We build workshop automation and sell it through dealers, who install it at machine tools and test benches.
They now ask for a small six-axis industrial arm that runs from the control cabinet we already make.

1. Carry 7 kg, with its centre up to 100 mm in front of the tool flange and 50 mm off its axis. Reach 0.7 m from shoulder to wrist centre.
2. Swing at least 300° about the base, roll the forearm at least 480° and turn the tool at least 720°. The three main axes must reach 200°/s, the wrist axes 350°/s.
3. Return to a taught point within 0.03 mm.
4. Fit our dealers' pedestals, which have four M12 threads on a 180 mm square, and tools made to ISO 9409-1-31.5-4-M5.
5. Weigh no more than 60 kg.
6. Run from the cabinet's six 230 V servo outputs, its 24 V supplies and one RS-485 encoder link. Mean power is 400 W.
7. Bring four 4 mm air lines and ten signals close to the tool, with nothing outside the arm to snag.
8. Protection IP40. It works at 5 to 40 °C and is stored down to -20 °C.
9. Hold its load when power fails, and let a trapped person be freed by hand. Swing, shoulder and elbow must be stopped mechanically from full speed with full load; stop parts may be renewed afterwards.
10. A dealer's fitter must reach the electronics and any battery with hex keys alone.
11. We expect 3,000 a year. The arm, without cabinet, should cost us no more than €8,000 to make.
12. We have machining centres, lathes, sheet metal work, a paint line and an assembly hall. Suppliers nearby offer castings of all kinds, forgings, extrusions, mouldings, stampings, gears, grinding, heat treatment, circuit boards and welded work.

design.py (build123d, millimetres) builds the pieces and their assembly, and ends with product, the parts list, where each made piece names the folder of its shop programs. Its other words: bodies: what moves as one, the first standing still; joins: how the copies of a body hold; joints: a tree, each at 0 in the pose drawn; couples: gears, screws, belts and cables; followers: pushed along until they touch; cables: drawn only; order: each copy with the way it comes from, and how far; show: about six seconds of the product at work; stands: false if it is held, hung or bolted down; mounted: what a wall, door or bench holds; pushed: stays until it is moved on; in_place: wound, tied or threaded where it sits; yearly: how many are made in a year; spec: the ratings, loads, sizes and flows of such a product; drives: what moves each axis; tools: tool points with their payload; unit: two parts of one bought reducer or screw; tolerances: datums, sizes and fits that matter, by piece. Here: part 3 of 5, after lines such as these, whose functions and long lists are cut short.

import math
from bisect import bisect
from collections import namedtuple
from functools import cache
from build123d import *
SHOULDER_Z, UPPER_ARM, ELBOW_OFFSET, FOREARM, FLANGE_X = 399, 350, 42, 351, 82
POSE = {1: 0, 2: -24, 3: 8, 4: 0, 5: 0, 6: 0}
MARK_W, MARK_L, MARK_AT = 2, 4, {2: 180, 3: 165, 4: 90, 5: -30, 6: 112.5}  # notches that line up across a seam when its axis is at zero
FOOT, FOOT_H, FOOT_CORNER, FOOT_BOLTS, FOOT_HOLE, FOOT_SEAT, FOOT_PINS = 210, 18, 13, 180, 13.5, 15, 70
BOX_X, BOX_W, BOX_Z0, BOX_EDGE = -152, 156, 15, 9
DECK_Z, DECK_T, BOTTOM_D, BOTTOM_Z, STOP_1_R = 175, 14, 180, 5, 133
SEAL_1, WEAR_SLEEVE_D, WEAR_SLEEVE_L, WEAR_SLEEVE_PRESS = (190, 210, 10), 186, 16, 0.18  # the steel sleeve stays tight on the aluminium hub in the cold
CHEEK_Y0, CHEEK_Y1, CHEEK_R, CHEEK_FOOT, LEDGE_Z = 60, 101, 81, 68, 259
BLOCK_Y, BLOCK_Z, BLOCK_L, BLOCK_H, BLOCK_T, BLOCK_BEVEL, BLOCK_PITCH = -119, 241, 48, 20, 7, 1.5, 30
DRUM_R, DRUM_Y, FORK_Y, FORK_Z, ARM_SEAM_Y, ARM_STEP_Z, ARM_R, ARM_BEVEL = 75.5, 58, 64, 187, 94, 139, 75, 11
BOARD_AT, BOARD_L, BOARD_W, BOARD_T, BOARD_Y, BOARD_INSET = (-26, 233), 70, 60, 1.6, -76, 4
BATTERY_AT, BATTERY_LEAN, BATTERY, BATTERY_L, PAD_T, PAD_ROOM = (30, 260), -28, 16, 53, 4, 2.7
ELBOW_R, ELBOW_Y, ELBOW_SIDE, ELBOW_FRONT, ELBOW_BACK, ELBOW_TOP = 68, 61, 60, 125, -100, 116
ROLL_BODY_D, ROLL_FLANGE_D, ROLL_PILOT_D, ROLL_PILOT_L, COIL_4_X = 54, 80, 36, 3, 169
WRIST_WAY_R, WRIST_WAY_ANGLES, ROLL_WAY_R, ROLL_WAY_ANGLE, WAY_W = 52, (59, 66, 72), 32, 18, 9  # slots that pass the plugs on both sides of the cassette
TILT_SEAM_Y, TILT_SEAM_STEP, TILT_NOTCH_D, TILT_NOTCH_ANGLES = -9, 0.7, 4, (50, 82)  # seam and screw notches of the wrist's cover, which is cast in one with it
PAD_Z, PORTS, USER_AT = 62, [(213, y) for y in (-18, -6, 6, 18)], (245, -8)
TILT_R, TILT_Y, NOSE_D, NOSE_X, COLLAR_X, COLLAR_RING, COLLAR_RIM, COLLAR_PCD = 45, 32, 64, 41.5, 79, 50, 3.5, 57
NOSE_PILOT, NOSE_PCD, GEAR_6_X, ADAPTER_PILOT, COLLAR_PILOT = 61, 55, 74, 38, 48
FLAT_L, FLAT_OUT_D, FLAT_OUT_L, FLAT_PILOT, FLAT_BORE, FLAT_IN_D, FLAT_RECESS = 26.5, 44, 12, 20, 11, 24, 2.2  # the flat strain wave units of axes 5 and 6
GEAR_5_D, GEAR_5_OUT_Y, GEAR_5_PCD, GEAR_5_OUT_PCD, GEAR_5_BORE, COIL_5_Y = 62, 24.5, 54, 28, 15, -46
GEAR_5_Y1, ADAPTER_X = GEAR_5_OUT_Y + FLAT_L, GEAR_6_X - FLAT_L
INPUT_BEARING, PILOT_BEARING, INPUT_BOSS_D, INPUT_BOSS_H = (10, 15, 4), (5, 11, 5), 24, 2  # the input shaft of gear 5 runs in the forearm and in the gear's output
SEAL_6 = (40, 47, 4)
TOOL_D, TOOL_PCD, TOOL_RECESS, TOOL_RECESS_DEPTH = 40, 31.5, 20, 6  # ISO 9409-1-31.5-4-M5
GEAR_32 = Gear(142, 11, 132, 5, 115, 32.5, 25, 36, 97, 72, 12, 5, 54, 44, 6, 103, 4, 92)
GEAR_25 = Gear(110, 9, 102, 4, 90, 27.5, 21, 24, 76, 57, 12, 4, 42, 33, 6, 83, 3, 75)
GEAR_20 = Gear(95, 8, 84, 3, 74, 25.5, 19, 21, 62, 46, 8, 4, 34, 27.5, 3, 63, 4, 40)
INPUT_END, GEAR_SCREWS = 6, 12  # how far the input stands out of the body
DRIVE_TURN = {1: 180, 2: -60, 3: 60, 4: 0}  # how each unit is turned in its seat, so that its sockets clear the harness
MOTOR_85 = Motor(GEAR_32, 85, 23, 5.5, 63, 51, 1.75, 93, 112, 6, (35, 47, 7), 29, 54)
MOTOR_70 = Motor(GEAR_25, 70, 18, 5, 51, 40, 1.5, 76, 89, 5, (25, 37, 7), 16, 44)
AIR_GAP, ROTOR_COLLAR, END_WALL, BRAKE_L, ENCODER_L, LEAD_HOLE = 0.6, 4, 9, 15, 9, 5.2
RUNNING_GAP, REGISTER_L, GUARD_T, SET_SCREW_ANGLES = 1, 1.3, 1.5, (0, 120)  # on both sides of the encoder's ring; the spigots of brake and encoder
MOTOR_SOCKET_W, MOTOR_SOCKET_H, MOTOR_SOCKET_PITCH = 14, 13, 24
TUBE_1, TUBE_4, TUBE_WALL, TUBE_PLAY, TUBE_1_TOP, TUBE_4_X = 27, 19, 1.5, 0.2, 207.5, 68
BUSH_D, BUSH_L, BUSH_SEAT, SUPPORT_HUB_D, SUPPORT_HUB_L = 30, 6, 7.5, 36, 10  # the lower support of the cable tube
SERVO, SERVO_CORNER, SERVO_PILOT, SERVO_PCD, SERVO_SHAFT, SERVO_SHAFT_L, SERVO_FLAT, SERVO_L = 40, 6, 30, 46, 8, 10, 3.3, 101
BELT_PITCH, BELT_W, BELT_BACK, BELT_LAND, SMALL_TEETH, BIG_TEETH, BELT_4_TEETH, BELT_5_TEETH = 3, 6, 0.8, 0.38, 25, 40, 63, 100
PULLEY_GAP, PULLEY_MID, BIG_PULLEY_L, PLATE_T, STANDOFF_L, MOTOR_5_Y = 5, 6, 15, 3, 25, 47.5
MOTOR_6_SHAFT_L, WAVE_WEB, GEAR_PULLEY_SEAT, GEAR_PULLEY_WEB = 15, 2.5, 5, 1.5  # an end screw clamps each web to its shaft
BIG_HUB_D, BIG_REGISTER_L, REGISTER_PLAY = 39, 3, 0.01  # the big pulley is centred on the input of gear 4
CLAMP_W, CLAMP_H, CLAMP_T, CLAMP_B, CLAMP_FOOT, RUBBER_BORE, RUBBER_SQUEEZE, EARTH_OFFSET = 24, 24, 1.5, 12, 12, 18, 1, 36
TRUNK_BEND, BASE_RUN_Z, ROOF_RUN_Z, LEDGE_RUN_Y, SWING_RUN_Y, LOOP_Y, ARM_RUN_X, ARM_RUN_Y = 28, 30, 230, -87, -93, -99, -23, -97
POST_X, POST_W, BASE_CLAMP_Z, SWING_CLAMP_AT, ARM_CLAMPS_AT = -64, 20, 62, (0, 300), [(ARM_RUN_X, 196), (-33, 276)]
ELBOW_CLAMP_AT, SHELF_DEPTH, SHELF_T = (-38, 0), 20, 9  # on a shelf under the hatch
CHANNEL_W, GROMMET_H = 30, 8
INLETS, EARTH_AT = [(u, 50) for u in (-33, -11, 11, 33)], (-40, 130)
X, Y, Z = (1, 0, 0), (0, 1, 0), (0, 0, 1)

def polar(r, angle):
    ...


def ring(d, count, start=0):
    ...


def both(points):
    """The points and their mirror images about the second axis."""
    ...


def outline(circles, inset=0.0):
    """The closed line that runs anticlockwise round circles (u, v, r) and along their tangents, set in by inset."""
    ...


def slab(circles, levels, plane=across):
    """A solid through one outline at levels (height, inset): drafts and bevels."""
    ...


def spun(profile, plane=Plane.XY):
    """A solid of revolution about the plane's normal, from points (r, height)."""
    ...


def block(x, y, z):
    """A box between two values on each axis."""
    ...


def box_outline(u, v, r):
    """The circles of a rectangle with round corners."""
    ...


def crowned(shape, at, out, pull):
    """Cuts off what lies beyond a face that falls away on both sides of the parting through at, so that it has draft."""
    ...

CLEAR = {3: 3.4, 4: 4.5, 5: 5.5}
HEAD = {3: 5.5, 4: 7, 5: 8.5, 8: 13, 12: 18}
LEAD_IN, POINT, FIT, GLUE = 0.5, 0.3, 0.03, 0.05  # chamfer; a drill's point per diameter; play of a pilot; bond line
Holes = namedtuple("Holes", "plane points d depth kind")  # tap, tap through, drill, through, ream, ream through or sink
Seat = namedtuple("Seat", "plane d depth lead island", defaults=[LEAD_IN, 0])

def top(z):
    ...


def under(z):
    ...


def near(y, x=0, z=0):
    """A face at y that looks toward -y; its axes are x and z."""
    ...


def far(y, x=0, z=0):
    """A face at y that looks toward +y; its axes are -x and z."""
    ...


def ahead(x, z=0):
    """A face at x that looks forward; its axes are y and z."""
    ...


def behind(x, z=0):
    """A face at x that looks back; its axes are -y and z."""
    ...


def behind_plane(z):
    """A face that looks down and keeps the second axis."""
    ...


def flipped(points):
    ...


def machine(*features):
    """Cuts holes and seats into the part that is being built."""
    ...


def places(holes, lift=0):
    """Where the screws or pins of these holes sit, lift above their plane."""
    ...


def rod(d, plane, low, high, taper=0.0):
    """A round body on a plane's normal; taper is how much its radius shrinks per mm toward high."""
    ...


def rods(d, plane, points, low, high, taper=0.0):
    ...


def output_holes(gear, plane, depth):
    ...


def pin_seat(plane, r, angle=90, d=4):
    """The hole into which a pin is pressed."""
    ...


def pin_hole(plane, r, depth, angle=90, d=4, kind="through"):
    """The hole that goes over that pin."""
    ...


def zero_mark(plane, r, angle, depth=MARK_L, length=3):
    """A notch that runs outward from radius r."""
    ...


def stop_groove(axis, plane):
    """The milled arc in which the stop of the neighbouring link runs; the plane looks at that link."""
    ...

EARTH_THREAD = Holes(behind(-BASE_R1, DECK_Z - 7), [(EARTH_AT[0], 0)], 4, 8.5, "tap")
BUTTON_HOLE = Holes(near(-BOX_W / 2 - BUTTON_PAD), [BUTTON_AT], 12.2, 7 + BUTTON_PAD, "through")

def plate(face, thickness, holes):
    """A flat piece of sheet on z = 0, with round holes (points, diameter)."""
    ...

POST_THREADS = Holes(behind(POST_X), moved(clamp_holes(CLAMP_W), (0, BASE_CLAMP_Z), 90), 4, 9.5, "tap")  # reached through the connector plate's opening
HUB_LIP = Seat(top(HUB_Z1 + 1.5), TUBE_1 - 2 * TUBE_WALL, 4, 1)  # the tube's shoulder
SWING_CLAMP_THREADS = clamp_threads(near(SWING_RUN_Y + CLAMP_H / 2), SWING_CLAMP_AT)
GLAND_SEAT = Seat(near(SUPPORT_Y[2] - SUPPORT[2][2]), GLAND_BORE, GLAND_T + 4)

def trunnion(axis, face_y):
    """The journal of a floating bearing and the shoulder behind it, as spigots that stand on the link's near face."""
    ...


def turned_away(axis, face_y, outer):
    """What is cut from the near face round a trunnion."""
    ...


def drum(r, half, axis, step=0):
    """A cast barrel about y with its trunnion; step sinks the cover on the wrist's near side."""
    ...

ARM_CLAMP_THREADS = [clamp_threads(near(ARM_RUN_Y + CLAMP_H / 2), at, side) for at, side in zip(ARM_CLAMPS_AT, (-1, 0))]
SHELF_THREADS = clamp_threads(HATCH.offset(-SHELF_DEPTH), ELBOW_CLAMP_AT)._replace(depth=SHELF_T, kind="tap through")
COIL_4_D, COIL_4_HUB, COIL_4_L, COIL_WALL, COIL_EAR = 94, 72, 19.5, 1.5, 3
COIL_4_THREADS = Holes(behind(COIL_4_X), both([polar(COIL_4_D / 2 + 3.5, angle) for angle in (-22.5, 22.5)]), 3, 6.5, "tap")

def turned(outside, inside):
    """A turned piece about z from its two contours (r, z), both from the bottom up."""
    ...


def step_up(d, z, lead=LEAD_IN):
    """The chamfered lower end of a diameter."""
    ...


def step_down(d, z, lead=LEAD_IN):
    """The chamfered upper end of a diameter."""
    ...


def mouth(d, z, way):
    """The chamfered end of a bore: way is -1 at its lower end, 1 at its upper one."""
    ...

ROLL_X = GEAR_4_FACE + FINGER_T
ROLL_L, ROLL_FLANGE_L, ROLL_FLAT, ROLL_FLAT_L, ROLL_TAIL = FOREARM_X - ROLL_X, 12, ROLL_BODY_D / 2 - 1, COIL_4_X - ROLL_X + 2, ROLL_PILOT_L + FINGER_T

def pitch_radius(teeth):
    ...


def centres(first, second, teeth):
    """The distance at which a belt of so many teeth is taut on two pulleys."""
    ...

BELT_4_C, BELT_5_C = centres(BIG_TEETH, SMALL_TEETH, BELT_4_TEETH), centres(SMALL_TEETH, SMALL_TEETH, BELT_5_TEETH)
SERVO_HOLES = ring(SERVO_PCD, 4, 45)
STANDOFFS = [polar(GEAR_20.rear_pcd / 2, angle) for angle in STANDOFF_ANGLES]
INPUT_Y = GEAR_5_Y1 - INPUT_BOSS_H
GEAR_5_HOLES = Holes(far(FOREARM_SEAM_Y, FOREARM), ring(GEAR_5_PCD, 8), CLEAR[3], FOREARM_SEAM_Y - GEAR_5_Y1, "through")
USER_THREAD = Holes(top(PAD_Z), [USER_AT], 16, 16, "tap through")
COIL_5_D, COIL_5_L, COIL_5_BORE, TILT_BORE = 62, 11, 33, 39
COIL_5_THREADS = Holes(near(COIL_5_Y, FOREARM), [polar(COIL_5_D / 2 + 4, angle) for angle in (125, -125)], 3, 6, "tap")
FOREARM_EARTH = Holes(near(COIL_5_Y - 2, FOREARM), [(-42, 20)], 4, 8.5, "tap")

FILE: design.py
# Wrist body and tool flange, from the wrist centre
TUNNEL = SERVO / 2 + 1.5
GEAR_5_SPIGOT = Seat(far(GEAR_5_OUT_Y + 2), FLAT_PILOT - FIT, 2)
GEAR_5_RELIEF = Seat(far(TILT_Y), GEAR_5_D + 2, TILT_Y - GEAR_5_SPIGOT.plane.origin.Y, 0)
GEAR_5_FACE = Seat(GEAR_5_SPIGOT.plane, GEAR_5_RELIEF.d, GEAR_5_SPIGOT.depth, 0, GEAR_5_SPIGOT.d)
TILT_SEATS = Holes(near(TUNNEL - 0.5), ring(GEAR_5_OUT_PCD, 10, 90)[1:], 6, 1.2, "sink")  # on a low pad; the tenth place is the pin's
TILT_HOLES = Holes(far(GEAR_5_OUT_Y), TILT_SEATS.points, CLEAR[3], GEAR_5_OUT_Y - TILT_SEATS.plane.origin.Y, "through")
GEAR_6_PIN_R, GEAR_6_PIN_ANGLE = 15, 67.5
TILT_PIN_HOLE = pin_hole(TILT_HOLES.plane, GEAR_5_OUT_PCD / 2, TILT_HOLES.depth, d=3)
TILT_EARTH = Holes(near(-TUNNEL - 8), [(0, GEAR_5_OUT_PCD / 2)], 4, 8, "tap through")  # on a ledge in the trunnion, between the ways of the driver
GROOVE_5 = stop_groove(5, near(-TILT_Y))
TILT_MARK = zero_mark(near(-TILT_Y), TILT_R - 2.7, MARK_AT[5])
TILT_NOTCHES = [Holes(Plane((0, TILT_SEAM_Y - TILT_NOTCH_D / 2 - 0.5, 0), z_dir=(u, 0, v)).offset(TILT_R - 1.8), [(0, 0)], TILT_NOTCH_D, 0.8, "drill")
                for angle in TILT_NOTCH_ANGLES for u, v in (polar(1, angle), polar(1, -angle))]
TAIL_X = NOSE_X - SERVO_L - 1.5  # the end of the room for motor 6
TILT_BORE_SEAT = Seat(trunnion(5, 0)[0].plane, TILT_BORE, TILT_EARTH.plane.origin.Y - trunnion(5, 0)[0].plane.origin.Y)
KEY_5_W, KEY_5_DEPTH = 5, 3  # the notch that drives the hub of the flat circuit
NOSE_SPIGOT = Seat(ahead(NOSE_X), NOSE_PILOT - FIT, 2.5)
NOSE_THREADS = Holes(ahead(NOSE_X), ring(NOSE_PCD, 4), 3, 8, "tap")
NOSE_TAPS = [NOSE_THREADS._replace(points=NOSE_THREADS.points[1:]),
             NOSE_THREADS._replace(points=NOSE_THREADS.points[:1], depth=NOSE_X - GEAR_5_RELIEF.d / 2, kind="tap through")]  # one runs out beside gear 5


@cache
def wrist_skin():
    nose = spun([(0, 10), (NOSE_D / 2 - 0.3, 10), (NOSE_D / 2 - 0.3, NOSE_X + 4), (0, NOSE_X + 4)], ahead(0))
    half = TUNNEL + 3.5
    tail = slab(box_outline((TAIL_X - 4.5, 0), (-half - 1, half + 1), 5), [(-half + 0.2, 3), (3 - half, 0.6), (0, 0), (half - 3, 0.6), (half - 0.2, 3)])
    return drum(TILT_R - 1.5, TILT_Y, 5, TILT_SEAM_STEP) + crowned(nose, (NOSE_X + 3, 0, 0), X, Y) + tail


@cache
def wrist_core():
    with BuildPart() as core:
        add(slab(box_outline((-TUNNEL, TUNNEL), (-TUNNEL, TUNNEL), SERVO_CORNER + 1), [(TAIL_X, 0), (NOSE_X + 20, 0)], Plane.YZ.offset))
        add(rod(2 * TILT_R - 13, far(0), -TUNNEL + 2, TUNNEL - 2) & block((-50, 20), (-50, 50), (-50, 50)))
        add(rod(TILT_BORE - 3.5, far(0), 0, -62))
        add(rod(GEAR_5_OUT_PCD + 7, TILT_SEATS.plane, 0, -2), mode=Mode.SUBTRACT)
        ledge = [(*TILT_EARTH.points[0], 4.5), (0, TILT_BORE / 2 + 4, 4.5)]
        add(slab(ledge, [(-TUNNEL, 0), (TILT_EARTH.plane.origin.Y - 1.5, 0)]), mode=Mode.SUBTRACT)
    return core.part

def make_wrist_body():
    r = NOSE_SPIGOT.d / 2
    with BuildPart() as body:
        add(wrist_skin())
        add(wrist_core(), mode=Mode.SUBTRACT)
        add([turned_away(5, -TILT_Y, TILT_R + 3), rod(2 * TILT_R + 6, far(TILT_Y), 0, 5)], mode=Mode.SUBTRACT)
        add(spun([(0, 0), (r - LEAD_IN, 0), (r, -LEAD_IN), (r, -NOSE_SPIGOT.depth), (r + 12, -NOSE_SPIGOT.depth), (r + 12, 5), (0, 5)], NOSE_SPIGOT.plane), mode=Mode.SUBTRACT)
        add(TILT_BORE_SEAT.plane.location * block((0, TILT_BORE), (-KEY_5_W / 2, KEY_5_W / 2), (-KEY_5_DEPTH, 1)), mode=Mode.SUBTRACT)
        machine(GEAR_5_RELIEF, GEAR_5_FACE, TILT_SEATS, TILT_HOLES, TILT_PIN_HOLE, TILT_BORE_SEAT, TILT_EARTH, *NOSE_TAPS, GROOVE_5, TILT_MARK, *TILT_NOTCHES)
        add(spun([(FLAT_PILOT / 2 - 1.5, 1), (FLAT_PILOT / 2 + 0.5, -1), (FLAT_PILOT / 2 + 0.5, 1)], GEAR_5_SPIGOT.plane), mode=Mode.SUBTRACT)  # lead-in
    return body.part


ADAPTER_T = ADAPTER_X - NOSE_X
ADAPTER_OUTSIDE = [(NOSE_D / 2, -2), *step_down(NOSE_D, ADAPTER_T), ((ADAPTER_PILOT - FIT) / 2, ADAPTER_T), *step_down(ADAPTER_PILOT - FIT, ADAPTER_T + 2)]
ADAPTER_INSIDE = [(NOSE_PILOT / 2, -2), (NOSE_PILOT / 2, 0), *mouth(SERVO_PILOT, 0, -1), (SERVO_PILOT / 2, ADAPTER_T + 2)]
ADAPTER_SEATS = Holes(top(ADAPTER_T), SERVO_HOLES, 6, 3.2, "sink")
ADAPTER_MOTOR_HOLES = Holes(top(ADAPTER_T - ADAPTER_SEATS.depth), SERVO_HOLES, CLEAR[3], ADAPTER_T - ADAPTER_SEATS.depth, "through")
ADAPTER_HOLES = Holes(top(ADAPTER_T), NOSE_THREADS.points, CLEAR[3], ADAPTER_T, "through")


def drilled(outside, inside, *features):
    with BuildPart() as piece:
        add(turned(outside, inside))
        machine(*features)
    return piece.part


def make_motor_6_adapter():
    return drilled(ADAPTER_OUTSIDE, ADAPTER_INSIDE, ADAPTER_SEATS, ADAPTER_MOTOR_HOLES, ADAPTER_HOLES)


COLLAR_L = COLLAR_X - GEAR_6_X + 1
COLLAR_OUTSIDE = [*step_up(COLLAR_PILOT - FIT, -2), ((COLLAR_PILOT - FIT) / 2, 0), *step_up(NOSE_D, 0), *step_down(NOSE_D, COLLAR_RIM), (COLLAR_RING / 2, COLLAR_RIM),
                  *step_down(COLLAR_RING, COLLAR_L, 0.3)]
COLLAR_INSIDE = [*mouth(SEAL_6[1] - 2, -2, -1), (SEAL_6[1] / 2 - 1, COLLAR_L - SEAL_6[2]), (SEAL_6[1] / 2, COLLAR_L - SEAL_6[2]), *mouth(SEAL_6[1], COLLAR_L, 1)]
COLLAR_HOLES = Holes(top(COLLAR_RIM), ring(COLLAR_PCD, 4, 45), CLEAR[3], COLLAR_RIM, "through")
COLLAR_MARK = zero_mark(top(COLLAR_RIM), COLLAR_RING / 2 + 0.5, MARK_AT[6], 0.8, 7)


def make_collar():
    return drilled(COLLAR_OUTSIDE, COLLAR_INSIDE, COLLAR_HOLES, COLLAR_MARK)


TOOL_L, TOOL_PILOT = FLANGE_X - GEAR_6_X, FLAT_PILOT
TOOL_OUTSIDE = [*step_up(TOOL_PILOT - FIT, -2), ((TOOL_PILOT - FIT) / 2, 0), *step_up(TOOL_D, 0), *step_down(TOOL_D, TOOL_L)]
TOOL_INSIDE = [(0, -2), (0, TOOL_L - TOOL_RECESS_DEPTH), (TOOL_RECESS / 2, TOOL_L - TOOL_RECESS_DEPTH), *mouth(TOOL_RECESS, TOOL_L, 1)]
TOOL_THREADS = Holes(top(TOOL_L), ring(TOOL_PCD, 4, 135), 5, TOOL_L, "tap through")
TOOL_PIN_HOLE = Holes(top(TOOL_L), [(0, TOOL_PCD / 2)], 5, TOOL_L, "ream through")
TOOL_SEATS = Holes(top(TOOL_L), ring(30, 4, 90)[1:], 7.5, 4.2, "sink")
TOOL_HOLES = Holes(top(TOOL_L - TOOL_SEATS.depth), TOOL_SEATS.points, CLEAR[4], TOOL_L - TOOL_SEATS.depth, "through")
TOOL_CLOCK_HOLE = pin_hole(under(0), GEAR_6_PIN_R, 4.5, -GEAR_6_PIN_ANGLE, 3, "drill")
TOOL_MARK = zero_mark(top(TOOL_L), TOOL_D / 2 - 2, MARK_AT[6], 0.8)


def make_tool_flange():  # ISO 9409-1-31.5-4-M5
    return drilled(TOOL_OUTSIDE, TOOL_INSIDE, TOOL_THREADS, TOOL_PIN_HOLE, TOOL_SEATS, TOOL_HOLES, TOOL_CLOCK_HOLE, TOOL_MARK)


def flatted(d, low, high, play=0.0):
    """The end of a small shaft with its flat, or the bore that fits it."""
    return rod(d + 2 * play, top(0), low, high) - block((-d, d), (SERVO_FLAT + play, d), (low, high))


# The input shaft of gear 5; z runs along axis 5 from the wrist centre. Its rear bearing locates it and takes the belt's pull, and its pilot bearing floats
BELT_5_Y, WAVE_5_Y0, WAVE_5_Y1 = MOTOR_5_Y + PULLEY_GAP + PULLEY_MID, GEAR_5_OUT_Y + FLAT_OUT_L, INPUT_Y - 1.5
PILOT_Y, INPUT_STUB_Y, INPUT_END_Y = WAVE_5_Y0 - 0.5 - PILOT_BEARING[2], INPUT_Y + INPUT_BEARING[2] + LEAD_IN, BELT_5_Y - BELT_W / 2 - 1 + GEAR_PULLEY_SEAT
INPUT_FITS = [(PILOT_BEARING[0] + 0.005, PILOT_Y, PILOT_Y + PILOT_BEARING[2]), (GEAR_5_BORE + 0.02, WAVE_5_Y0 + 0.5, WAVE_5_Y1), (INPUT_BEARING[0] + 0.005, INPUT_Y, INPUT_STUB_Y),
              (SERVO_SHAFT, INPUT_STUB_Y, INPUT_END_Y)]  # diameter, from and to: pilot bearing, wave generator, rear bearing, pulley
INPUT_THREAD = Holes(top(INPUT_END_Y), [(0, 0)], 3, 8, "tap")


def input_shaft_outside(stock=0):
    """stock is left on the radius of each fit for grinding."""
    (pilot, tip, shoulder), (seat, start, collar), (journal, back, stub), (end_d, _, end) = ((d + 2 * stock, low, high) for d, low, high in INPUT_FITS)
    pilot_shoulder, rear_shoulder, collar_r = PILOT_BEARING[0] / 2 + 0.6, INPUT_BEARING[0] / 2 + 0.6, GEAR_5_BORE / 2 + 1.5
    return [*step_up(pilot, tip, 0.3), (pilot / 2, shoulder), (pilot_shoulder, shoulder), (pilot_shoulder, start), *step_up(seat, start), (seat / 2, collar), (collar_r, collar),
            (collar_r, back - 0.5), (rear_shoulder, back - 0.5), (rear_shoulder, back), (journal / 2, back), *step_down(journal, stub, 0.3), (end_d / 2, stub), *step_down(end_d, end, 0.3)]


def make_gear_5_shaft():
    with BuildPart() as shaft:
        add(turned(input_shaft_outside(), [(0, PILOT_Y), (0, INPUT_END_Y)]))
        add(block((-SERVO_SHAFT, SERVO_SHAFT), (SERVO_FLAT, SERVO_SHAFT), (INPUT_STUB_Y + 0.5, INPUT_END_Y)), mode=Mode.SUBTRACT)
        machine(INPUT_THREAD)
    return shaft.part


# Joint modules of axes 1 to 3, from the gear's seat with the output up
Module = namedtuple("Module", "input rotor seat wall rear brake end brake_d lead_r")  # heights of its faces, from the gear down


def module(motor):
    start = -motor.gear.depth - INPUT_END
    seat = start - ROTOR_COLLAR - motor.stack - 1
    wall = seat - motor.winding - 1
    brake_d = motor.encoder + 14
    return Module(start, start - ROTOR_COLLAR, seat, wall, wall - END_WALL, wall - END_WALL - BRAKE_L, wall - END_WALL - BRAKE_L - ENCODER_L, brake_d, brake_d / 2 + 2.8)


def rotor_shaft_contours(motor):
    at, gear, journal, width = module(motor), motor.gear, motor.bearing[0], motor.bearing[2]
    end, shoulder = at.end + RUNNING_GAP, at.brake - RUNNING_GAP
    steps = [(journal - 3 - FIT, end, shoulder), (journal - 1, shoulder, at.wall - width), (journal + 0.01, at.wall - width, at.wall), (journal + 2, at.wall, at.seat),
             (motor.rotor_bore - GLUE, at.seat, at.rotor)]
    outside = [point for d, low, high in steps for point in (*step_up(d, low, 0.3), (d / 2, high))]
    del outside[6]  # the bearing's lead-in takes the whole step
    outside[6] = (outside[6][0], at.wall - width + LEAD_IN)
    outside += [(gear.in_d / 2 + 1, at.rotor), (gear.in_d / 2 + 1, at.input), ((gear.bore - FIT) / 2, at.input), *step_down(gear.bore - FIT, at.input + 3)]
    return outside, [*mouth(motor.bore, end, -1), *mouth(motor.bore, at.input + 3, 1)]


def rotor_holes(motor):
    at = module(motor)
    return Holes(top(at.input), ring(motor.gear.in_pcd, motor.gear.in_count), CLEAR[3], at.input - at.seat, "through")


def brake_flats(motor):
    """Half the size across the flats that drive the brake's disc, and where they end."""
    return motor.bearing[0] / 2 - 1.4, module(motor).rear


def rotor_shaft(motor):
    half, end = brake_flats(motor)
    with BuildPart() as shaft:
        add(turned(*rotor_shaft_contours(motor)))
        add([block((side * half, side * 30), (-20, 20), (module(motor).end, end)) for side in (1, -1)], mode=Mode.SUBTRACT)
        machine(rotor_holes(motor))
    return shaft.part


def make_large_rotor_shaft():
    return rotor_shaft(MOTOR_85)


def make_small_rotor_shaft():
    return rotor_shaft(MOTOR_70)


def motor_housing_contours(motor):
    at, face, pilot = module(motor), -motor.gear.depth, motor.gear.rear_pilot - FIT
    _, seat, width = motor.bearing
    outside = [*step_up(motor.housing, at.rear), (motor.housing / 2, face - motor.flange_t), *step_up(motor.flange, face - motor.flange_t), (motor.flange / 2, face),
               (pilot / 2, face), *step_down(pilot, face + 2)]
    bond, low, floor = motor.stator + GLUE, at.rotor - motor.stack, at.wall - width - 0.5  # the rotor's bearing floats
    inside = [(seat / 2 - 2, at.rear), (seat / 2 - 2, floor), (seat / 2 + 0.01, floor), *mouth(seat + 0.02, at.wall, 1), (motor.stator / 2 - 0.5, at.wall),
              (motor.stator / 2 - 0.5, low), (bond / 2, low), *mouth(bond, face + 2, 1)]
    return outside, inside


def motor_housing_holes(motor):
    """The flange's holes, the brake's threads, the way of the stator's wires and the threads of the socket in which they end."""
    at, gear = module(motor), motor.gear
    return (Holes(top(-gear.depth), ring(gear.rear_pcd, 6), CLEAR[gear.rear_screw], motor.flange_t, "through"),
            Holes(under(at.rear), ring(motor.encoder + 7, 3, 60), 3, END_WALL, "tap through"), Holes(under(at.rear), [(0, -at.lead_r)], LEAD_HOLE, END_WALL, "through"),
            Holes(under(at.rear), both([(MOTOR_SOCKET_PITCH / 2, -at.lead_r)]), 3, 6, "tap"))


def make_large_motor_housing():
    return drilled(*motor_housing_contours(MOTOR_85), *motor_housing_holes(MOTOR_85))


def make_small_motor_housing():
    return drilled(*motor_housing_contours(MOTOR_70), *motor_housing_holes(MOTOR_70))


def reader_threads(motor):
    return Holes(under(module(motor).brake), ring(motor.encoder - 7, 2, 90), 3, 6.5, "tap")


def rotor_guard(motor):
    """Closes the back of an encoder and keeps the harness off the end of the shaft."""
    return plate(Face(Wire.make_circle(motor.encoder / 2)), GUARD_T, [(reader_threads(motor).points, CLEAR[3])])


def make_large_rotor_guard():
    return rotor_guard(MOTOR_85)


def make_small_rotor_guard():
    return rotor_guard(MOTOR_70)


TUBE_1_Z = DECK_Z + module(MOTOR_85).end - BUSH_SEAT + RUNNING_GAP
TUBE_SUPPORT_OUTSIDE = [*step_up(SUPPORT_HUB_D, -SUPPORT_HUB_L, 1), (SUPPORT_HUB_D / 2, -GUARD_T), (MOTOR_85.encoder / 2, -GUARD_T), (MOTOR_85.encoder / 2, 0)]
TUBE_SUPPORT_INSIDE = [*mouth(HUB_LIP.d, -SUPPORT_HUB_L, -1), (HUB_LIP.d / 2, -BUSH_SEAT), (BUSH_D / 2, -BUSH_SEAT), *mouth(BUSH_D, 0, 1)]
TUBE_SUPPORT_HOLES = Holes(top(0), reader_threads(MOTOR_85).points, CLEAR[3], GUARD_T, "through")


def make_tube_support():
    """The guard of axis 1, whose bush holds the foot of the cable tube in the middle of the rotor."""
    return drilled(TUBE_SUPPORT_OUTSIDE, TUBE_SUPPORT_INSIDE, TUBE_SUPPORT_HOLES)


# Bought units
def sleeve(inner, outer, low, high):
    return turned([(outer / 2, low), (outer / 2, high)], [(inner / 2, low), (inner / 2, high)])


def gear_threads(gear):
    """The tapped holes of a hollow unit's housing, output and input."""
    rear = flipped(STANDOFFS) if gear is GEAR_20 else ring(gear.rear_pcd, 6)
    return (Holes(behind_plane(-gear.depth), rear, gear.rear_screw, 8, "tap"), Holes(top(gear.height), output_holes(gear, top(0), 0).points, gear.out_screw, 8.5, "tap"),
            Holes(under(-gear.depth - INPUT_END), ring(gear.in_pcd, gear.in_count), 3, 8.5, "tap"))


@cache
def hollow_gear(gear):
    """Housing, output and input of a strain wave unit with its crossed roller bearing and seals."""
    rear, front, shaft = gear_threads(gear)
    low, high, step = -gear.depth, gear.height - 5, 4
    outside = [*step_up(gear.body - FIT, low), ((gear.body - FIT) / 2, 0), (gear.flange / 2, 0), *step_down(gear.flange, gear.thick), (gear.body / 2, gear.thick), *step_down(gear.body, high)]
    inside = [*mouth(gear.rear_pilot, low, -1), (gear.rear_pilot / 2, low + 2.2), (gear.in_d / 2 + 0.1, low + 2.2), (gear.in_d / 2 + 0.1, step), (gear.out_d / 2 + 0.1, step), (gear.out_d / 2 + 0.1, high)]
    recess = gear.bore + 15
    output = drilled([((gear.out_d - FIT) / 2, step + 0.1), *step_down(gear.out_d - FIT, gear.height)],
                     [(gear.bore / 2, step + 0.1), (gear.bore / 2, gear.height - 4), (recess / 2, gear.height - 4), *mouth(recess, gear.height, 1)], front, output_pin(gear))
    wave_generator = drilled([*step_up(gear.in_d, low - INPUT_END), (gear.in_d / 2, step)], [*mouth(gear.bore, low - INPUT_END, -1), (gear.bore / 2, step)], shaft)
    return drilled(outside, inside, gear_flange_holes(gear), pin_hole(top(gear.thick), gear.pcd / 2, gear.thick), rear), output, wave_generator


def output_pin(gear):
    return pin_seat(top(gear.height), gear.out_pcd / 2)


def gear_flange_holes(gear):
    return Holes(top(gear.thick), ring(gear.pcd, GEAR_SCREWS, 15), CLEAR[gear.screw], gear.thick, "through")


@cache
def frameless(motor):
    """Stator stack, its end windings and the magnet rotor."""
    high, low = module(motor).rotor, module(motor).rotor - motor.stack
    with BuildPart() as stator:
        add(sleeve(motor.gap_d, motor.stator, low, high))
        add(sleeve(motor.gap_d + 2, motor.stator - 2 * motor.rim, low - motor.winding, high + motor.winding))
    return stator.part, sleeve(motor.rotor_bore, motor.gap_d - 2 * AIR_GAP, low, high)


@cache
def bearing(d, outer, width):
    """The inner ring with its balls, and the outer ring."""
    def race(r):
        return [(r, 0), (r, 0.3 * width), (r + rise, 0.4 * width), (r + rise, 0.6 * width), (r, 0.7 * width), (r, width)]

    middle, rise, edge = (d + outer) / 4, min(1, (outer - d) / 10), LEAD_IN if d > 15 else 0.15
    bore = [(d / 2 + edge, 0), (d / 2, edge), (d / 2, width - edge), (d / 2 + edge, width)]
    return turned(race(middle - 0.05), bore), turned([*step_up(outer, 0, edge), *step_down(outer, width, edge)], race(middle + 0.05))


@cache
def brake(motor):
    """Magnet body and friction disc."""
    at, journal, rim = module(motor), motor.bearing[0], motor.encoder / 2
    slot = [(journal / 2 + 1, at.rear - 6), (rim + 0.5, at.rear - 6), (rim + 0.5, at.rear - 2), (journal / 2 + 1, at.rear - 2)]
    screws = Holes(under(at.brake), motor_housing_holes(motor)[1].points, CLEAR[3], BRAKE_L, "through")
    spigot, end = motor.bearing[1] - 4 - FIT, at.rear + REGISTER_L
    body = drilled([*step_up(at.brake_d, at.brake), (at.brake_d / 2, at.rear), (spigot / 2, at.rear), *step_down(spigot, end, 0.3)], [(journal / 2 + 1, at.brake), *slot, (journal / 2 + 1, end)],
                   Seat(under(at.brake), journal + 7, REGISTER_L + 0.2, 0.3), screws, reader_threads(motor))
    with BuildPart() as disc:
        with BuildSketch(top(at.rear - 5.9), mode=Mode.PRIVATE) as hub:
            Circle((journal - 1) / 2 + FIT)
            Rectangle(2 * (brake_flats(motor)[0] + FIT), journal, mode=Mode.INTERSECT)
        add(rod(2 * rim, top(at.rear - 5.9), 0, 3.8))
        extrude(hub.sketch, amount=3.8, mode=Mode.SUBTRACT)
    return body, disc.part


def encoder_plug_r(motor):
    return motor.encoder / 2 + 4


def ring_threads(motor):
    """For the set screws that hold the magnet ring on its shaft."""
    z, wall = module(motor).brake - ENCODER_L / 2, 3
    return [Holes(Plane((0, 0, z), z_dir=(*polar(1, angle), 0)).offset((motor.bearing[0] - 3 - FIT) / 2 + wall), [(0, 0)], 3, wall, "tap through") for angle in SET_SCREW_ANGLES]


@cache
def encoder(motor):
    """Reading head with its spigot and socket, and the magnet ring."""
    at, journal = module(motor), motor.bearing[0]
    with BuildPart() as head:
        add(sleeve(journal + 4, motor.encoder, at.end, at.brake))
        add(sleeve(journal + 4, journal + 7 - FIT, at.brake, at.brake + REGISTER_L))
        add(block((motor.encoder / 2 - 2, encoder_plug_r(motor) + 3), (-5, 5), (at.end, at.brake)))
        machine(Holes(under(at.end), reader_threads(motor).points, CLEAR[3], ENCODER_L, "through"))
    with BuildPart() as magnet:
        add(sleeve(journal - 3, journal + 3, at.end + RUNNING_GAP, at.brake - RUNNING_GAP))
        machine(*ring_threads(motor))
    return head.part, magnet.part


MOTOR_SOCKET_V = (MOTOR_SOCKET_W - LEAD_HOLE) / 2
MOTOR_SOCKET_HOLES = Holes(top(3), both([(MOTOR_SOCKET_PITCH / 2, 0)]), CLEAR[3], 3, "through")


def make_motor_socket():
    """From the way of the stator's wires. Its metal shell carries the earth contact."""
    half = MOTOR_SOCKET_W / 2
    with BuildPart() as shell:
        add(slab(box_outline((-half, half), (MOTOR_SOCKET_V - half, MOTOR_SOCKET_V + half), 2), [(0, 0), (MOTOR_SOCKET_H, 0)], top))
        add([slab([(u, v, 3), (u / 3, MOTOR_SOCKET_V, 3)], [(0, 0), (MOTOR_SOCKET_HOLES.depth, 0)], top) for u, v in MOTOR_SOCKET_HOLES.points])
        machine(MOTOR_SOCKET_HOLES, Holes(top(MOTOR_SOCKET_H), [(0, MOTOR_SOCKET_V)], MOTOR_SOCKET_W - 3, 3, "sink"))
    return shell.part


SERVO_THREADS = Holes(top(0), SERVO_HOLES, 3, 6.5, "tap")
SERVO_PLUGS, PLUG_W, PLUG_H = (52, 68), 14, 8  # power and encoder, from the flange
FLUSH_PLUGS, FLUSH_DEPTH, FLUSH_PLUG_L, FLUSH_KEY = (8, -8), 5, 26, 2  # those of motor 6, from the wrist centre; its plugs stand out to the mouth of the trunnion
FLUSH_THREADS = Holes(behind(FLUSH_DEPTH - SERVO / 2), [(0, x - NOSE_X) for x in FLUSH_PLUGS], 3, 5, "tap")
SHAFT_END_THREAD = Holes(top(SERVO_SHAFT_L), [(0, 0)], 3, 7, "tap")
MOTOR_6_END_THREAD = SHAFT_END_THREAD._replace(plane=top(MOTOR_6_SHAFT_L))


def flush_plug_body(play=0.0):
    """A corner is cut off as its key."""
    u, v = PLUG_W / 2 - 0.05 + play, PLUG_H / 2 - 0.05 + play
    return Solid.extrude(Face(Wire.make_polygon([(-u, -v), (u, -v), (u, v - FLUSH_KEY), (u - FLUSH_KEY, v), (-u, v)])), (0, 0, FLUSH_PLUG_L))


def flush_sockets(frame):
    """The places of the plugs of motor 6; their keys lie apart, so that they cannot be swapped."""
    return [frame * at * Rot(0, 0, turn) for at, turn in zip(places(FLUSH_THREADS), (0, 180))]


def make_flush_plug():
    with BuildPart() as plug:
        add(flush_plug_body())
        machine(Holes(top(FLUSH_PLUG_L), [(0, 0)], CLEAR[3], FLUSH_PLUG_L, "through"))
    return plug.part


@cache
def servo(flush=False):
    """Case and rotor of a servo motor with brake and encoder. Motor 6 has flush sockets, and is plugged in through the wrist's trunnion."""
    section, end = box_outline((-SERVO / 2, SERVO / 2), (-SERVO / 2, SERVO / 2), SERVO_CORNER), MOTOR_6_END_THREAD if flush else SHAFT_END_THREAD
    with BuildPart() as case:
        add(slab(section, [(-SERVO_L, 1), (1 - SERVO_L, 0), (-9, 0), (-8, 0.8), (-7, 0), (0, 0)], top))
        add(rod(SERVO_PILOT - FIT, top(0), 0, 2.5))
        if flush:
            add([at * flush_plug_body(0.05) for at in flush_sockets(Pos())], mode=Mode.SUBTRACT)
            machine(FLUSH_THREADS)
        else:
            add([block((-PLUG_W / 2, PLUG_W / 2), (SERVO / 2, SERVO / 2 + PLUG_H), (-z - 5, -z + 5)) for z in SERVO_PLUGS])
        add(spun([(0, 3), (SERVO_SHAFT / 2 + 0.1, 3), (SERVO_SHAFT / 2 + 0.1, -9.9), (8.1, -9.9), (8.1, -40.1), (0, -40.1)]), mode=Mode.SUBTRACT)
        machine(SERVO_THREADS)
    with BuildPart() as rotor:
        add(spun([(0, PULLEY_GAP), (SERVO_SHAFT / 2, PULLEY_GAP), (SERVO_SHAFT / 2, -10), (8, -10), (8, -40), (0, -40)]))
        add(flatted(SERVO_SHAFT, PULLEY_GAP, end.plane.origin.Z))
        machine(end)
    return case.part, rotor.part


def flat_gear(d, face, way, housing_holes, output_holes):
    """Housing and output of a flat unit, whose output lies at z = face and looks up if way is 1, down if it is -1."""
    back, step, bore = -FLAT_L, -FLAT_OUT_L, FLAT_OUT_D / 2 + 0.1
    inside = [*mouth(ADAPTER_PILOT, back, -1), (ADAPTER_PILOT / 2, back + FLAT_RECESS), (FLAT_IN_D / 2 + 0.1, back + FLAT_RECESS), (FLAT_IN_D / 2 + 0.1, step), (bore, step), (bore, -1)]
    centre = [*mouth(FLAT_BORE + 0.02, step + 0.1, -1), (FLAT_BORE / 2 + 0.01, -FLAT_RECESS), (FLAT_PILOT / 2, -FLAT_RECESS), *mouth(FLAT_PILOT, 0, 1)]
    housing = [*step_up(d, back), *step_down(d, -1)], inside
    output = [(FLAT_OUT_D / 2, step + 0.1), *step_down(FLAT_OUT_D, 0)], centre
    return [drilled(*([(r, face + way * z) for r, z in contour] for contour in contours), *holes) for contours, holes in ((housing, housing_holes), (output, output_holes))]


GEAR_5_THREADS = Holes(top(GEAR_5_Y1), GEAR_5_HOLES.points, 3, 6.5, "tap")
GEAR_5_OUT_THREADS = Holes(behind_plane(GEAR_5_OUT_Y), TILT_SEATS.points, 3, 6.5, "tap")
GEAR_5_PIN = pin_seat(GEAR_5_OUT_THREADS.plane, GEAR_5_OUT_PCD / 2, d=3)


def flat_gear_5():
    """Housing, output and wave generator; z runs along axis 5 from the wrist centre."""
    wave_generator = turned([(FLAT_IN_D / 2, WAVE_5_Y0), (FLAT_IN_D / 2, WAVE_5_Y1)], [(GEAR_5_BORE / 2, WAVE_5_Y0), *mouth(GEAR_5_BORE, WAVE_5_Y1, 1)])
    return *flat_gear(GEAR_5_D - FIT, GEAR_5_OUT_Y, -1, [GEAR_5_THREADS], [GEAR_5_OUT_THREADS, GEAR_5_PIN]), wave_generator


GEAR_6_THREADS = Holes(top(GEAR_6_X), TOOL_SEATS.points, 4, 7, "tap")
GEAR_6_PIN = pin_seat(top(GEAR_6_X), GEAR_6_PIN_R, GEAR_6_PIN_ANGLE, 3)
GEAR_6_SEATS = Holes(top(GEAR_6_X - 1), NOSE_THREADS.points, 6, 3.5, "sink")
COLLAR_THREADS = Holes(GEAR_6_SEATS.plane, COLLAR_HOLES.points, 3, 7.5, "tap")
WAVE_SCREW_X = NOSE_X + MOTOR_6_SHAFT_L + WAVE_WEB


def screw_way(seat):
    """For the end screw of a small shaft, whose head sits at this height."""
    return spun([(0, seat - 20), (CLEAR[3] / 2, seat - 20), (CLEAR[3] / 2, seat), (3, seat), (3, seat + 20), (0, seat + 20)])


def flat_gear_6():
    """Housing, output and wave generator; z runs along axis 6 from the wrist centre. The end screw is driven through the output, whose bore the tool flange closes."""
    front = GEAR_6_SEATS.plane
    holes = [Holes(front, NOSE_THREADS.points, CLEAR[3], FLAT_L - 1, "through"), GEAR_6_SEATS, COLLAR_THREADS, Seat(front, COLLAR_PILOT, FLAT_RECESS, 0.3)]
    with BuildPart() as wave_generator:
        add(rod(FLAT_IN_D, top(0), NOSE_X + PULLEY_GAP, GEAR_6_X - FLAT_OUT_L))
        add([flatted(SERVO_SHAFT, NOSE_X, NOSE_X + MOTOR_6_SHAFT_L, 0.005), screw_way(WAVE_SCREW_X)], mode=Mode.SUBTRACT)
    return *flat_gear(NOSE_D, GEAR_6_X, 1, holes, [GEAR_6_THREADS, GEAR_6_PIN]), wave_generator.part


TOOTH = [(-1.1, 0), (-0.85, 0.55), (-0.35, 1.15), (0.35, 1.15), (0.85, 0.55), (1.1, 0)]  # HTD 3M: along the belt, and depth below the land


def belt_lean(first, second, distance):
    return math.asin((pitch_radius(first) - pitch_radius(second)) / distance)


def belt(first, second, teeth):
    """An endless belt round a pulley at the origin and another on the x axis."""
    distance, r1, r2 = centres(first, second, teeth), pitch_radius(first), pitch_radius(second)
    lean = belt_lean(first, second, distance)
    span, wrap = distance * math.cos(lean), r2 * (math.pi - 2 * lean)

    def point(s, out):
        for length, x, r, angle, straight in ((span, 0, r1, math.pi / 2 - lean, True), (wrap, distance, r2, math.pi / 2 - lean, False),
                                              (span, distance, r2, lean - math.pi / 2, True), (math.inf, 0, r1, lean - math.pi / 2, False)):
            if s < length:
                angle, on = (angle, s) if straight else (angle - s / r, 0)
                return x + (r + out) * math.cos(angle) + on * math.sin(angle), (r + out) * math.sin(angle) - on * math.cos(angle)
            s -= length

    inside = Wire.make_polygon([point((k + 0.5) * BELT_PITCH + u, -BELT_LAND - depth) for k in range(teeth) for u, depth in TOOTH])
    with BuildPart() as loop:
        extrude(Face(outline([(0, 0, r1 + BELT_BACK), (distance, 0, r2 + BELT_BACK)]), [inside]), amount=BELT_W / 2, both=True)
    return loop.part


def pulley_turns(first, second, teeth):
    """How far each of a belt's pulleys is turned, so that its grooves take the belt's teeth."""
    distance = centres(first, second, teeth)
    lean = belt_lean(first, second, distance)
    return [Rot(0, 0, 90 - math.degrees(lean + (BELT_PITCH / 2 - s) / pitch_radius(n))) for n, s in ((first, 0), (second, distance * math.cos(lean)))]


def toothed(teeth, middle):
    """The teeth and the two flanges of a pulley, with a groove on the x axis."""
    r, half = pitch_radius(teeth), BELT_W / 2 + 0.5
    grooves = [polar(r - BELT_LAND - 1.08 * depth, math.degrees((k * BELT_PITCH + 1.08 * u) / r)) for k in range(teeth) for u, depth in TOOTH]
    return [Solid.extrude(Face(Wire.make_polygon([(x, y, middle - half) for x, y in grooves])), (0, 0, 2 * half)),
            *(rod(2 * r + 3, top(middle), side * half, side * (half + 0.5)) for side in (1, -1))]


PULLEY_SCREW_Z = SERVO_SHAFT_L + 2.2


def make_small_pulley():
    """From the face of the motor."""
    with BuildPart() as pulley:
        add(toothed(SMALL_TEETH, PULLEY_GAP + PULLEY_MID))
        add(rod(16, top(PULLEY_GAP), 0, PULLEY_MID))
        add(flatted(SERVO_SHAFT, 0, SERVO_SHAFT_L, 0.01), mode=Mode.SUBTRACT)
        add(screw_way(PULLEY_SCREW_Z), mode=Mode.SUBTRACT)
    return pulley.part


def make_gear_pulley():
    """On the input shaft of gear 5. It has no hub, so that the belt runs close to the bearing."""
    with BuildPart() as pulley:
        add(toothed(SMALL_TEETH, BELT_5_Y))
        add([flatted(SERVO_SHAFT, INPUT_Y, INPUT_END_Y, 0.01), screw_way(INPUT_END_Y + GEAR_PULLEY_WEB)], mode=Mode.SUBTRACT)
    return pulley.part


MOTOR_4_Z = -GEAR_20.depth - STANDOFF_L - PLATE_T
BELT_4_Z = MOTOR_4_Z + PULLEY_GAP + PULLEY_MID
BIG_PULLEY_HOLES = Holes(under(-GEAR_20.depth - INPUT_END - BIG_PULLEY_L), gear_threads(GEAR_20)[2].points, CLEAR[3], BIG_PULLEY_L, "through")


def make_big_pulley():
    """From the seat of gear 4. Its register is bored in one chucking with the teeth's blank."""
    face = -GEAR_20.depth - INPUT_END
    with BuildPart() as pulley:
        add(toothed(BIG_TEETH, BELT_4_Z))
        add(rod(BIG_HUB_D, top(0), BELT_4_Z + BELT_W / 2 + 1, face + BIG_REGISTER_L))
        add(rod(GEAR_20.bore, top(0), MOTOR_4_Z, 0), mode=Mode.SUBTRACT)
        machine(BIG_PULLEY_HOLES, Seat(top(face + BIG_REGISTER_L), GEAR_20.in_d + REGISTER_PLAY, BIG_REGISTER_L))
    return pulley.part


def coil_case(d, low, high, bores):
    """The closed ring in which the tapes wind, with the bores of its two walls."""
    r, (lower, upper) = d / 2, bores
    return turned([(r, low), (r, high)], [(lower / 2, low), (lower / 2, low + COIL_WALL), (r - COIL_WALL, low + COIL_WALL), (r - COIL_WALL, high - COIL_WALL),
                                          (upper / 2, high - COIL_WALL), (upper / 2, high)])


def coil_ears(d, screws, low):
    """Short ears on the rim of a case, with their holes."""
    ears = []
    for u, v in screws:
        r, angle = math.hypot(u, v), math.degrees(math.atan2(v, u))
        ear = rod(7, top(0).shift_origin((r, 0, 0)), low, low + COIL_EAR) + block((d / 2 - 1, r), (-3.5, 3.5), (low, low + COIL_EAR))
        ears.append(Rot(0, 0, angle) * (ear - rods(CLEAR[3], top(0), [(r, 0)], low, low + COIL_EAR)))
    return ears


def coil_4():
    """Case and hub of the coiled flat circuit that crosses axis 4; z runs along that axis.
    Four tapes 15 x 0.25 wind between radii of 28.5 and 45.5, which gives 690 degrees: two for the motors, one for brakes and encoders, one for the user."""
    low, hub, (first, _, last) = COIL_4_X - COIL_4_L, ROLL_BODY_D / 2 + COIL_WALL, WRIST_WAY_ANGLES
    inlet = [(*polar(r, angle), 3.5) for r, angle in ((COIL_4_D / 2 + 2.2, first), (WRIST_WAY_R, first), (WRIST_WAY_R, last), (COIL_4_D / 2 + 2.2, last))]
    with BuildPart() as case:
        add(coil_case(COIL_4_D, low, COIL_4_X, (2 * hub + 0.4, COIL_4_HUB + 0.4)))
        add(slab(inlet, [(low, 0), (low + 8, 0)], top) - rod(COIL_4_D - 2 * COIL_WALL, top(0), low, COIL_4_X))
        add(coil_ears(COIL_4_D, COIL_4_THREADS.points, COIL_4_X - COIL_EAR))
    with BuildPart() as rotor:
        add(turned([(hub + 1.5, low - 1.2), (hub + 1.5, low - 0.1), (hub, low - 0.1), (hub, COIL_4_X - COIL_WALL), (COIL_4_HUB / 2, COIL_4_X - COIL_WALL), (COIL_4_HUB / 2, COIL_4_X)],
                   [(0, low - 1.2), (0, COIL_4_X)]))
        add(rod(ROLL_BODY_D + 0.1, top(0), low - 2, COIL_4_X) - block((-20, 20), (-ROLL_FLAT - 0.05, -ROLL_BODY_D), (low - 2, COIL_4_X)), mode=Mode.SUBTRACT)
    return case.part, rotor.part


COIL_5_INLET = COIL_5_D / 2 + 5


def coil_5():
    """Case and hollow hub of the coiled flat circuit that crosses axis 5; z runs from the wrist centre toward the cable side.
    Five tapes 7.5 x 0.25 wind between radii of 18 and 29.5, which gives 390 degrees: three for motor and brake, two for the encoder."""
    low, high, hub = -COIL_5_Y, COIL_5_L - COIL_5_Y, COIL_5_BORE / 2 + COIL_WALL
    with BuildPart() as case:
        add(coil_case(COIL_5_D, low, high, [2 * hub + 0.4] * 2))
        add(block((-COIL_5_INLET, 1 - COIL_5_D / 2), (-7, 7), (low + COIL_WALL, high - 1)) - rod(COIL_5_D - 2 * COIL_WALL, top(0), low, high))
        add(coil_ears(COIL_5_D, COIL_5_THREADS.points, low))
    r, end = TILT_BORE / 2 - 0.1, -TILT_BORE_SEAT.plane.origin.Y
    with BuildPart() as rotor:
        add(turned([*step_up(2 * r, low - 10), (r, low - 0.2), (hub, low - 0.2), (hub, high + 0.1), (hub + 1.5, high + 0.1), (hub + 1.5, high + 1)],
                   [(COIL_5_BORE / 2, low - 10), *mouth(COIL_5_BORE, high + 1, 1)]))
        add(block((hub, r + 2.5), (0.1 - KEY_5_W / 2, KEY_5_W / 2 - 0.1), (end - KEY_5_DEPTH + 0.5, low - 0.2)))
    return case.part, rotor.part


def seal(d, outer, width):
    """A radial lip seal, open downward."""
    return turned([*step_up(outer, 0), (outer / 2, width)], [(outer / 2 - 1.2, 0), (outer / 2 - 1.2, width - 1.5), (d / 2 + 1.2, width - 1.5), (d / 2 + 1.2, width / 4), (d / 2, width / 4),
                                                            (d / 2, width)])


def hexagon(across_flats, low, high):
    return Solid.extrude(Face(Wire.make_polygon([(x, y, low) for x, y in ring(across_flats / math.cos(math.pi / 6), 6)])), (0, 0, high - low))


KEY = {3: 2.5, 4: 3, 5: 4, 8: 6, 12: 10}

@cache
def cap_screw(d, length):  # ISO 4762
    with BuildPart() as screw:
        add(spun([(0, -length), *step_up(d, -length, d / 10), (d / 2, 0), (HEAD[d] / 2, 0), *step_down(HEAD[d], d, d / 10), (0, d)]))
        add(hexagon(KEY[d], 0.45 * d, d), mode=Mode.SUBTRACT)
    return screw.part


@cache
def button_screw(d, length):  # ISO 7380
    r, high = 0.95 * d, 0.55 * d
    with BuildPart() as screw:
        with BuildSketch(Plane.XZ):
            with BuildLine():
                dome = RadiusArc((r / 2, high), (r, d / 10), r)
                Polyline(dome @ 1, (r, 0), (d / 2, 0), *step_up(d, -length, d / 10)[::-1], (0, -length), (0, high), dome @ 0)
            make_face()
        revolve(axis=Axis.Z)
        add(hexagon(KEY[d] - 0.5, 0.4 * high, high), mode=Mode.SUBTRACT)
    return screw.part


def set_screw(d, length):  # ISO 4026
    with BuildPart() as screw:
        add(spun([(0, -length), *step_up(d, -length, d / 10), (d / 2, 0), (0, 0)]))
        add(hexagon(d / 2, -0.4 * d, 0), mode=Mode.SUBTRACT)
    return screw.part


def dowel(d, length):  # ISO 2338
    return turned([*step_up(d, 0), *step_down(d, length)], [(0, 0), (0, length)])


def nut(d, across_flats, thick):
    with BuildPart() as piece:
        add(hexagon(across_flats, 0, thick))
        Hole(d / 2)
    return piece.part


STANDOFF_THREADS = Holes(top(STANDOFF_L), [(0, 0)], 4, 8, "tap")


def make_standoff():
    with BuildPart() as standoff:
        add(hexagon(7, 0, STANDOFF_L))
        add(rod(4, top(0), -6, 0))
        machine(STANDOFF_THREADS)
    return standoff.part


SOCKET_IN, SOCKET_OUT, USER_OUT, BUTTON_L, PORT_L, PORT_H = 14, 12, 8, 26, 16, 3


def socket(d, inner=SOCKET_IN, outer=SOCKET_OUT):
    """A round panel socket with its collar on z = 0."""
    with BuildPart() as body:
        add(spun([(0, -inner), *step_up(d, -inner), (d / 2, 0), (d / 2 + 2.5, 0), (d / 2 + 2.5, 3), (d / 2 - 1, 3), *step_down(d - 2, outer), (d / 2 - 2.5, outer), (d / 2 - 2.5, 4), (0, 4)]))
        add(rods(1.2, top(0), ring(d / 2, 8), 4, outer - 2))
    return body.part


def make_socket_cap():
    with BuildPart() as cap:
        add(spun([(USER_THREAD.d / 2 - 1, 3), (10.5, 3), (10.5, USER_OUT), (9, USER_OUT + 2), (3, USER_OUT + 2), (2.5, USER_OUT + 3), (0, USER_OUT + 3), (0, USER_OUT), (USER_THREAD.d / 2 - 1, USER_OUT)]))
    return cap.part


AIR_PORT_THREAD = Holes(top(PORT_H), [(0, 0)], 5, 6, "tap")


def make_air_port():
    """A bulkhead union: M5 outside, and a push-in end for a 4 mm tube inside."""
    with BuildPart() as port:
        add(hexagon(10, 0, PORT_H))
        add(spun([(0, -PORT_L), *step_up(8, -PORT_L), (4, 0), (0, 0)]))
        Hole(2.05)
        machine(AIR_PORT_THREAD)
    return port.part


def make_air_fitting():
    with BuildPart() as fitting:
        add(hexagon(9, 0, 5))
        add(spun([(0, -4), (2.5, -4), (2.5, 0), (3.5, 5), (3.5, 14), (5, 15), (5, 20), (3.5, 20), (3.5, 21), (5.5, 21), (5.5, 22.5), (0, 22.5)]))
        Hole(1.3)
    return fitting.part


def make_brake_button():
    return turned([*step_up(12, -BUTTON_L), (6, 0), (8, 0), *step_down(16, 2, 1)], [(0, -BUTTON_L), (0, -1), (3.5, -1), (3.5, 2)])


def make_clamp_rubber():
    """Drawn free, before its bracket squeezes it onto the harness."""
    with BuildPart() as rubber:
        add(slab(box_outline((-CLAMP_W / 2, CLAMP_W / 2), (0, CLAMP_H + RUBBER_SQUEEZE), 2), [(-CLAMP_B / 2, 0), (CLAMP_B / 2, 0)]))
        add(rod(RUBBER_BORE, far(0, 0, CLAMP_H / 2), -CLAMP_B, CLAMP_B), mode=Mode.SUBTRACT)
    return rubber.part


def make_ledge_grommet():
    """Closes the opening in the swing's ledge and the channel of the cable housing round the harness; drawn free."""
    with BuildPart() as grommet:
        add(block((-CHANNEL_W / 2 - 1, CHANNEL_W / 2 + 1), (-CHEEK_Y1 - 1.5, -CHEEK_Y0 - 10), (LEDGE_Z, LEDGE_Z + GROMMET_H)))
        with Locations((0, LEDGE_RUN_Y, LEDGE_Z + GROMMET_H)):
            Hole(RUBBER_BORE / 2)
    return grommet.part


def make_wear_sleeve():
    return turned([*step_up(SEAL_1[0], -WEAR_SLEEVE_L, 1), (SEAL_1[0] / 2, 0)], [(WEAR_SLEEVE_D / 2, -WEAR_SLEEVE_L), *mouth(WEAR_SLEEVE_D, 0, 1)])


def make_tube_bush():
    return turned([*step_up(BUSH_D + 0.08, 0, 0.3), (BUSH_D / 2 + 0.04, BUSH_L)], [((TUBE_1 + 0.3) / 2, 0), *mouth(TUBE_1 + 0.3, BUSH_L, 1)])


def make_tube_grommet():
    """Lines the mouth of the tube support."""
    shank, bore = HUB_LIP.d + 0.08, HUB_LIP.d - 2.5
    return turned([*step_up(HUB_LIP.d + 5, -1.5), (HUB_LIP.d / 2 + 2.5, 0), (shank / 2, 0), *step_down(shank, 2.4, 0.3)], [(bore / 2 + 1.5, -1.5), (bore / 2, 0), *mouth(bore, 2.4, 1)])


LUG_T, LUG_L, LUG_BARREL = 0.8, 15, 4.4


def make_earth_lug():
    with BuildPart() as lug:
        add(slab([(0, 0, 4), (LUG_L - 4, 0, 1.5)], [(0, 0), (LUG_T, 0)], top))
        add(rod(LUG_BARREL, ahead(0, LUG_BARREL / 2 + 0.2), LUG_L - 7, LUG_L))
        Hole(2.15)
    return lug.part


def make_battery():
    with BuildPart() as pack:
        add(slab(box_outline((-BATTERY / 2, BATTERY / 2), (0, BATTERY), 5), [(-BATTERY_L / 2, 0), (BATTERY_L / 2, 0)]))
    return pack.part


FOOT_BOLT_L, WASHER_T = 30, 2.5
WORLD = Pos(0, 0, FOOT_BOLT_L - WASHER_T - FOOT_SEAT)  # the face of the bench, which the bolts go into
ARM = WORLD * Pos(0, 0, SHOULDER_Z) * Rot(0, POSE[2], 0)
ELBOW = ARM * Pos(0, 0, UPPER_ARM) * Rot(0, POSE[3], 0)
ROLL = ELBOW * Pos(0, 0, ELBOW_OFFSET)
WRIST = ROLL * Pos(FOREARM, 0, 0)
HALF_TURN, OVER = Rot(0, 0, 180), Rot(180, 0, 0)
SEATS = {1: WORLD * Pos(0, 0, DECK_Z), 2: ARM * far(DRUM_Y).location, 3: ELBOW * far(ELBOW_Y).location,
         4: ROLL * ahead(ELBOW_FRONT).location, 5: WRIST * far(0).location, 6: WRIST * ahead(0).location}
DRIVE = {axis: seat * Rot(0, 0, DRIVE_TURN.get(axis, 0)) for axis, seat in SEATS.items()}
HOLLOW = {1: GEAR_32, 2: GEAR_32, 3: GEAR_25, 4: GEAR_20}
MOTOR = {1: MOTOR_85, 2: MOTOR_85, 3: MOTOR_70}
SERVO_AT = {4: DRIVE[4] * Pos(0, BELT_4_C, MOTOR_4_Z) * Rot(0, 0, -90), 5: DRIVE[5] * Pos(BELT_5_C, 0, MOTOR_5_Y) * HALF_TURN, 6: DRIVE[6] * Pos(0, 0, NOSE_X)}
BIG_TURN, SMALL_TURN = pulley_turns(BIG_TEETH, SMALL_TEETH, BELT_4_TEETH)
GEAR_5_TURN, MOTOR_5_TURN = pulley_turns(SMALL_TEETH, SMALL_TEETH, BELT_5_TEETH)
INPUT_AT = {4: DRIVE[4] * Rot(0, 0, 90) * BIG_TURN, 5: DRIVE[5] * GEAR_5_TURN}
ROTOR_AT = {4: SERVO_AT[4] * HALF_TURN * SMALL_TURN, 5: SERVO_AT[5] * HALF_TURN * MOTOR_5_TURN, 6: SERVO_AT[6]}
PULLEY_AT = [ROTOR_AT[4], ROTOR_AT[5]]
GLAND = ARM * GLAND_SEAT.plane.location
PANEL = WORLD * behind(BOX_X).location
BUTTON = WORLD * places(BUTTON_HOLE)[0]
BOARD = ARM * near(BOARD_Y, *BOARD_AT).location * HALF_TURN
BATTERY_PLACE = ARM * near(BOARD_Y, *BATTERY_AT).location * Rot(0, 0, BATTERY_LEAN)
CLAMPS = [(WORLD, SWING_CLAMP_THREADS, SWING_CLAMP_AT), *((ARM, holes, at) for holes, at in zip(ARM_CLAMP_THREADS, ARM_CLAMPS_AT)), (ELBOW, SHELF_THREADS, ELBOW_CLAMP_AT)]
BRACKETS = [WORLD * POST_THREADS.plane.location * Pos(0, BASE_CLAMP_Z) * Rot(0, 0, 90), *(frame * holes.plane.location * Pos(*at) for frame, holes, at in CLAMPS)]
LUGS = [PANEL * Pos(*EARTH_AT) * OVER, WORLD * places(EARTH_THREAD)[0] * Rot(0, 0, -90),
        *(BRACKETS[k] * Pos(side * EARTH_OFFSET, 0) * Rot(0, 0, turn) for k, side, turn in ((1, 1, -130), (2, -1, -70), (4, 1, 90))),
        ROLL * places(FOREARM_EARTH)[0] * HALF_TURN, WRIST * places(TILT_EARTH)[0] * Rot(0, 0, -90)]
MOTOR_SOCKETS = {axis: DRIVE[axis] * behind_plane(module(motor).rear).location * Pos(0, module(motor).lead_r) for axis, motor in MOTOR.items()}
GUARDS = {axis: DRIVE[axis] * Pos(0, 0, module(motor).end) for axis, motor in MOTOR.items()}
RIM_BLOCK = WORLD * near(BLOCK_Y, 0, BLOCK_Z).location
ROLL_SHAFT, ADAPTER = ROLL * ahead(ROLL_X).location, DRIVE[6] * Pos(0, 0, NOSE_X)
COLLAR, TOOL = DRIVE[6] * Pos(0, 0, GEAR_6_X - 1), DRIVE[6] * Pos(0, 0, GEAR_6_X)
COIL_5 = WRIST * near(0).location
PAD = ROLL * Pos(0, 0, PAD_Z)
OUTPUT_AT = {1: SEATS[1], 2: WORLD * far(DRUM_Y, 0, SHOULDER_Z).location, 3: ARM * far(ELBOW_Y, 0, UPPER_ARM).location, 4: SEATS[4]}
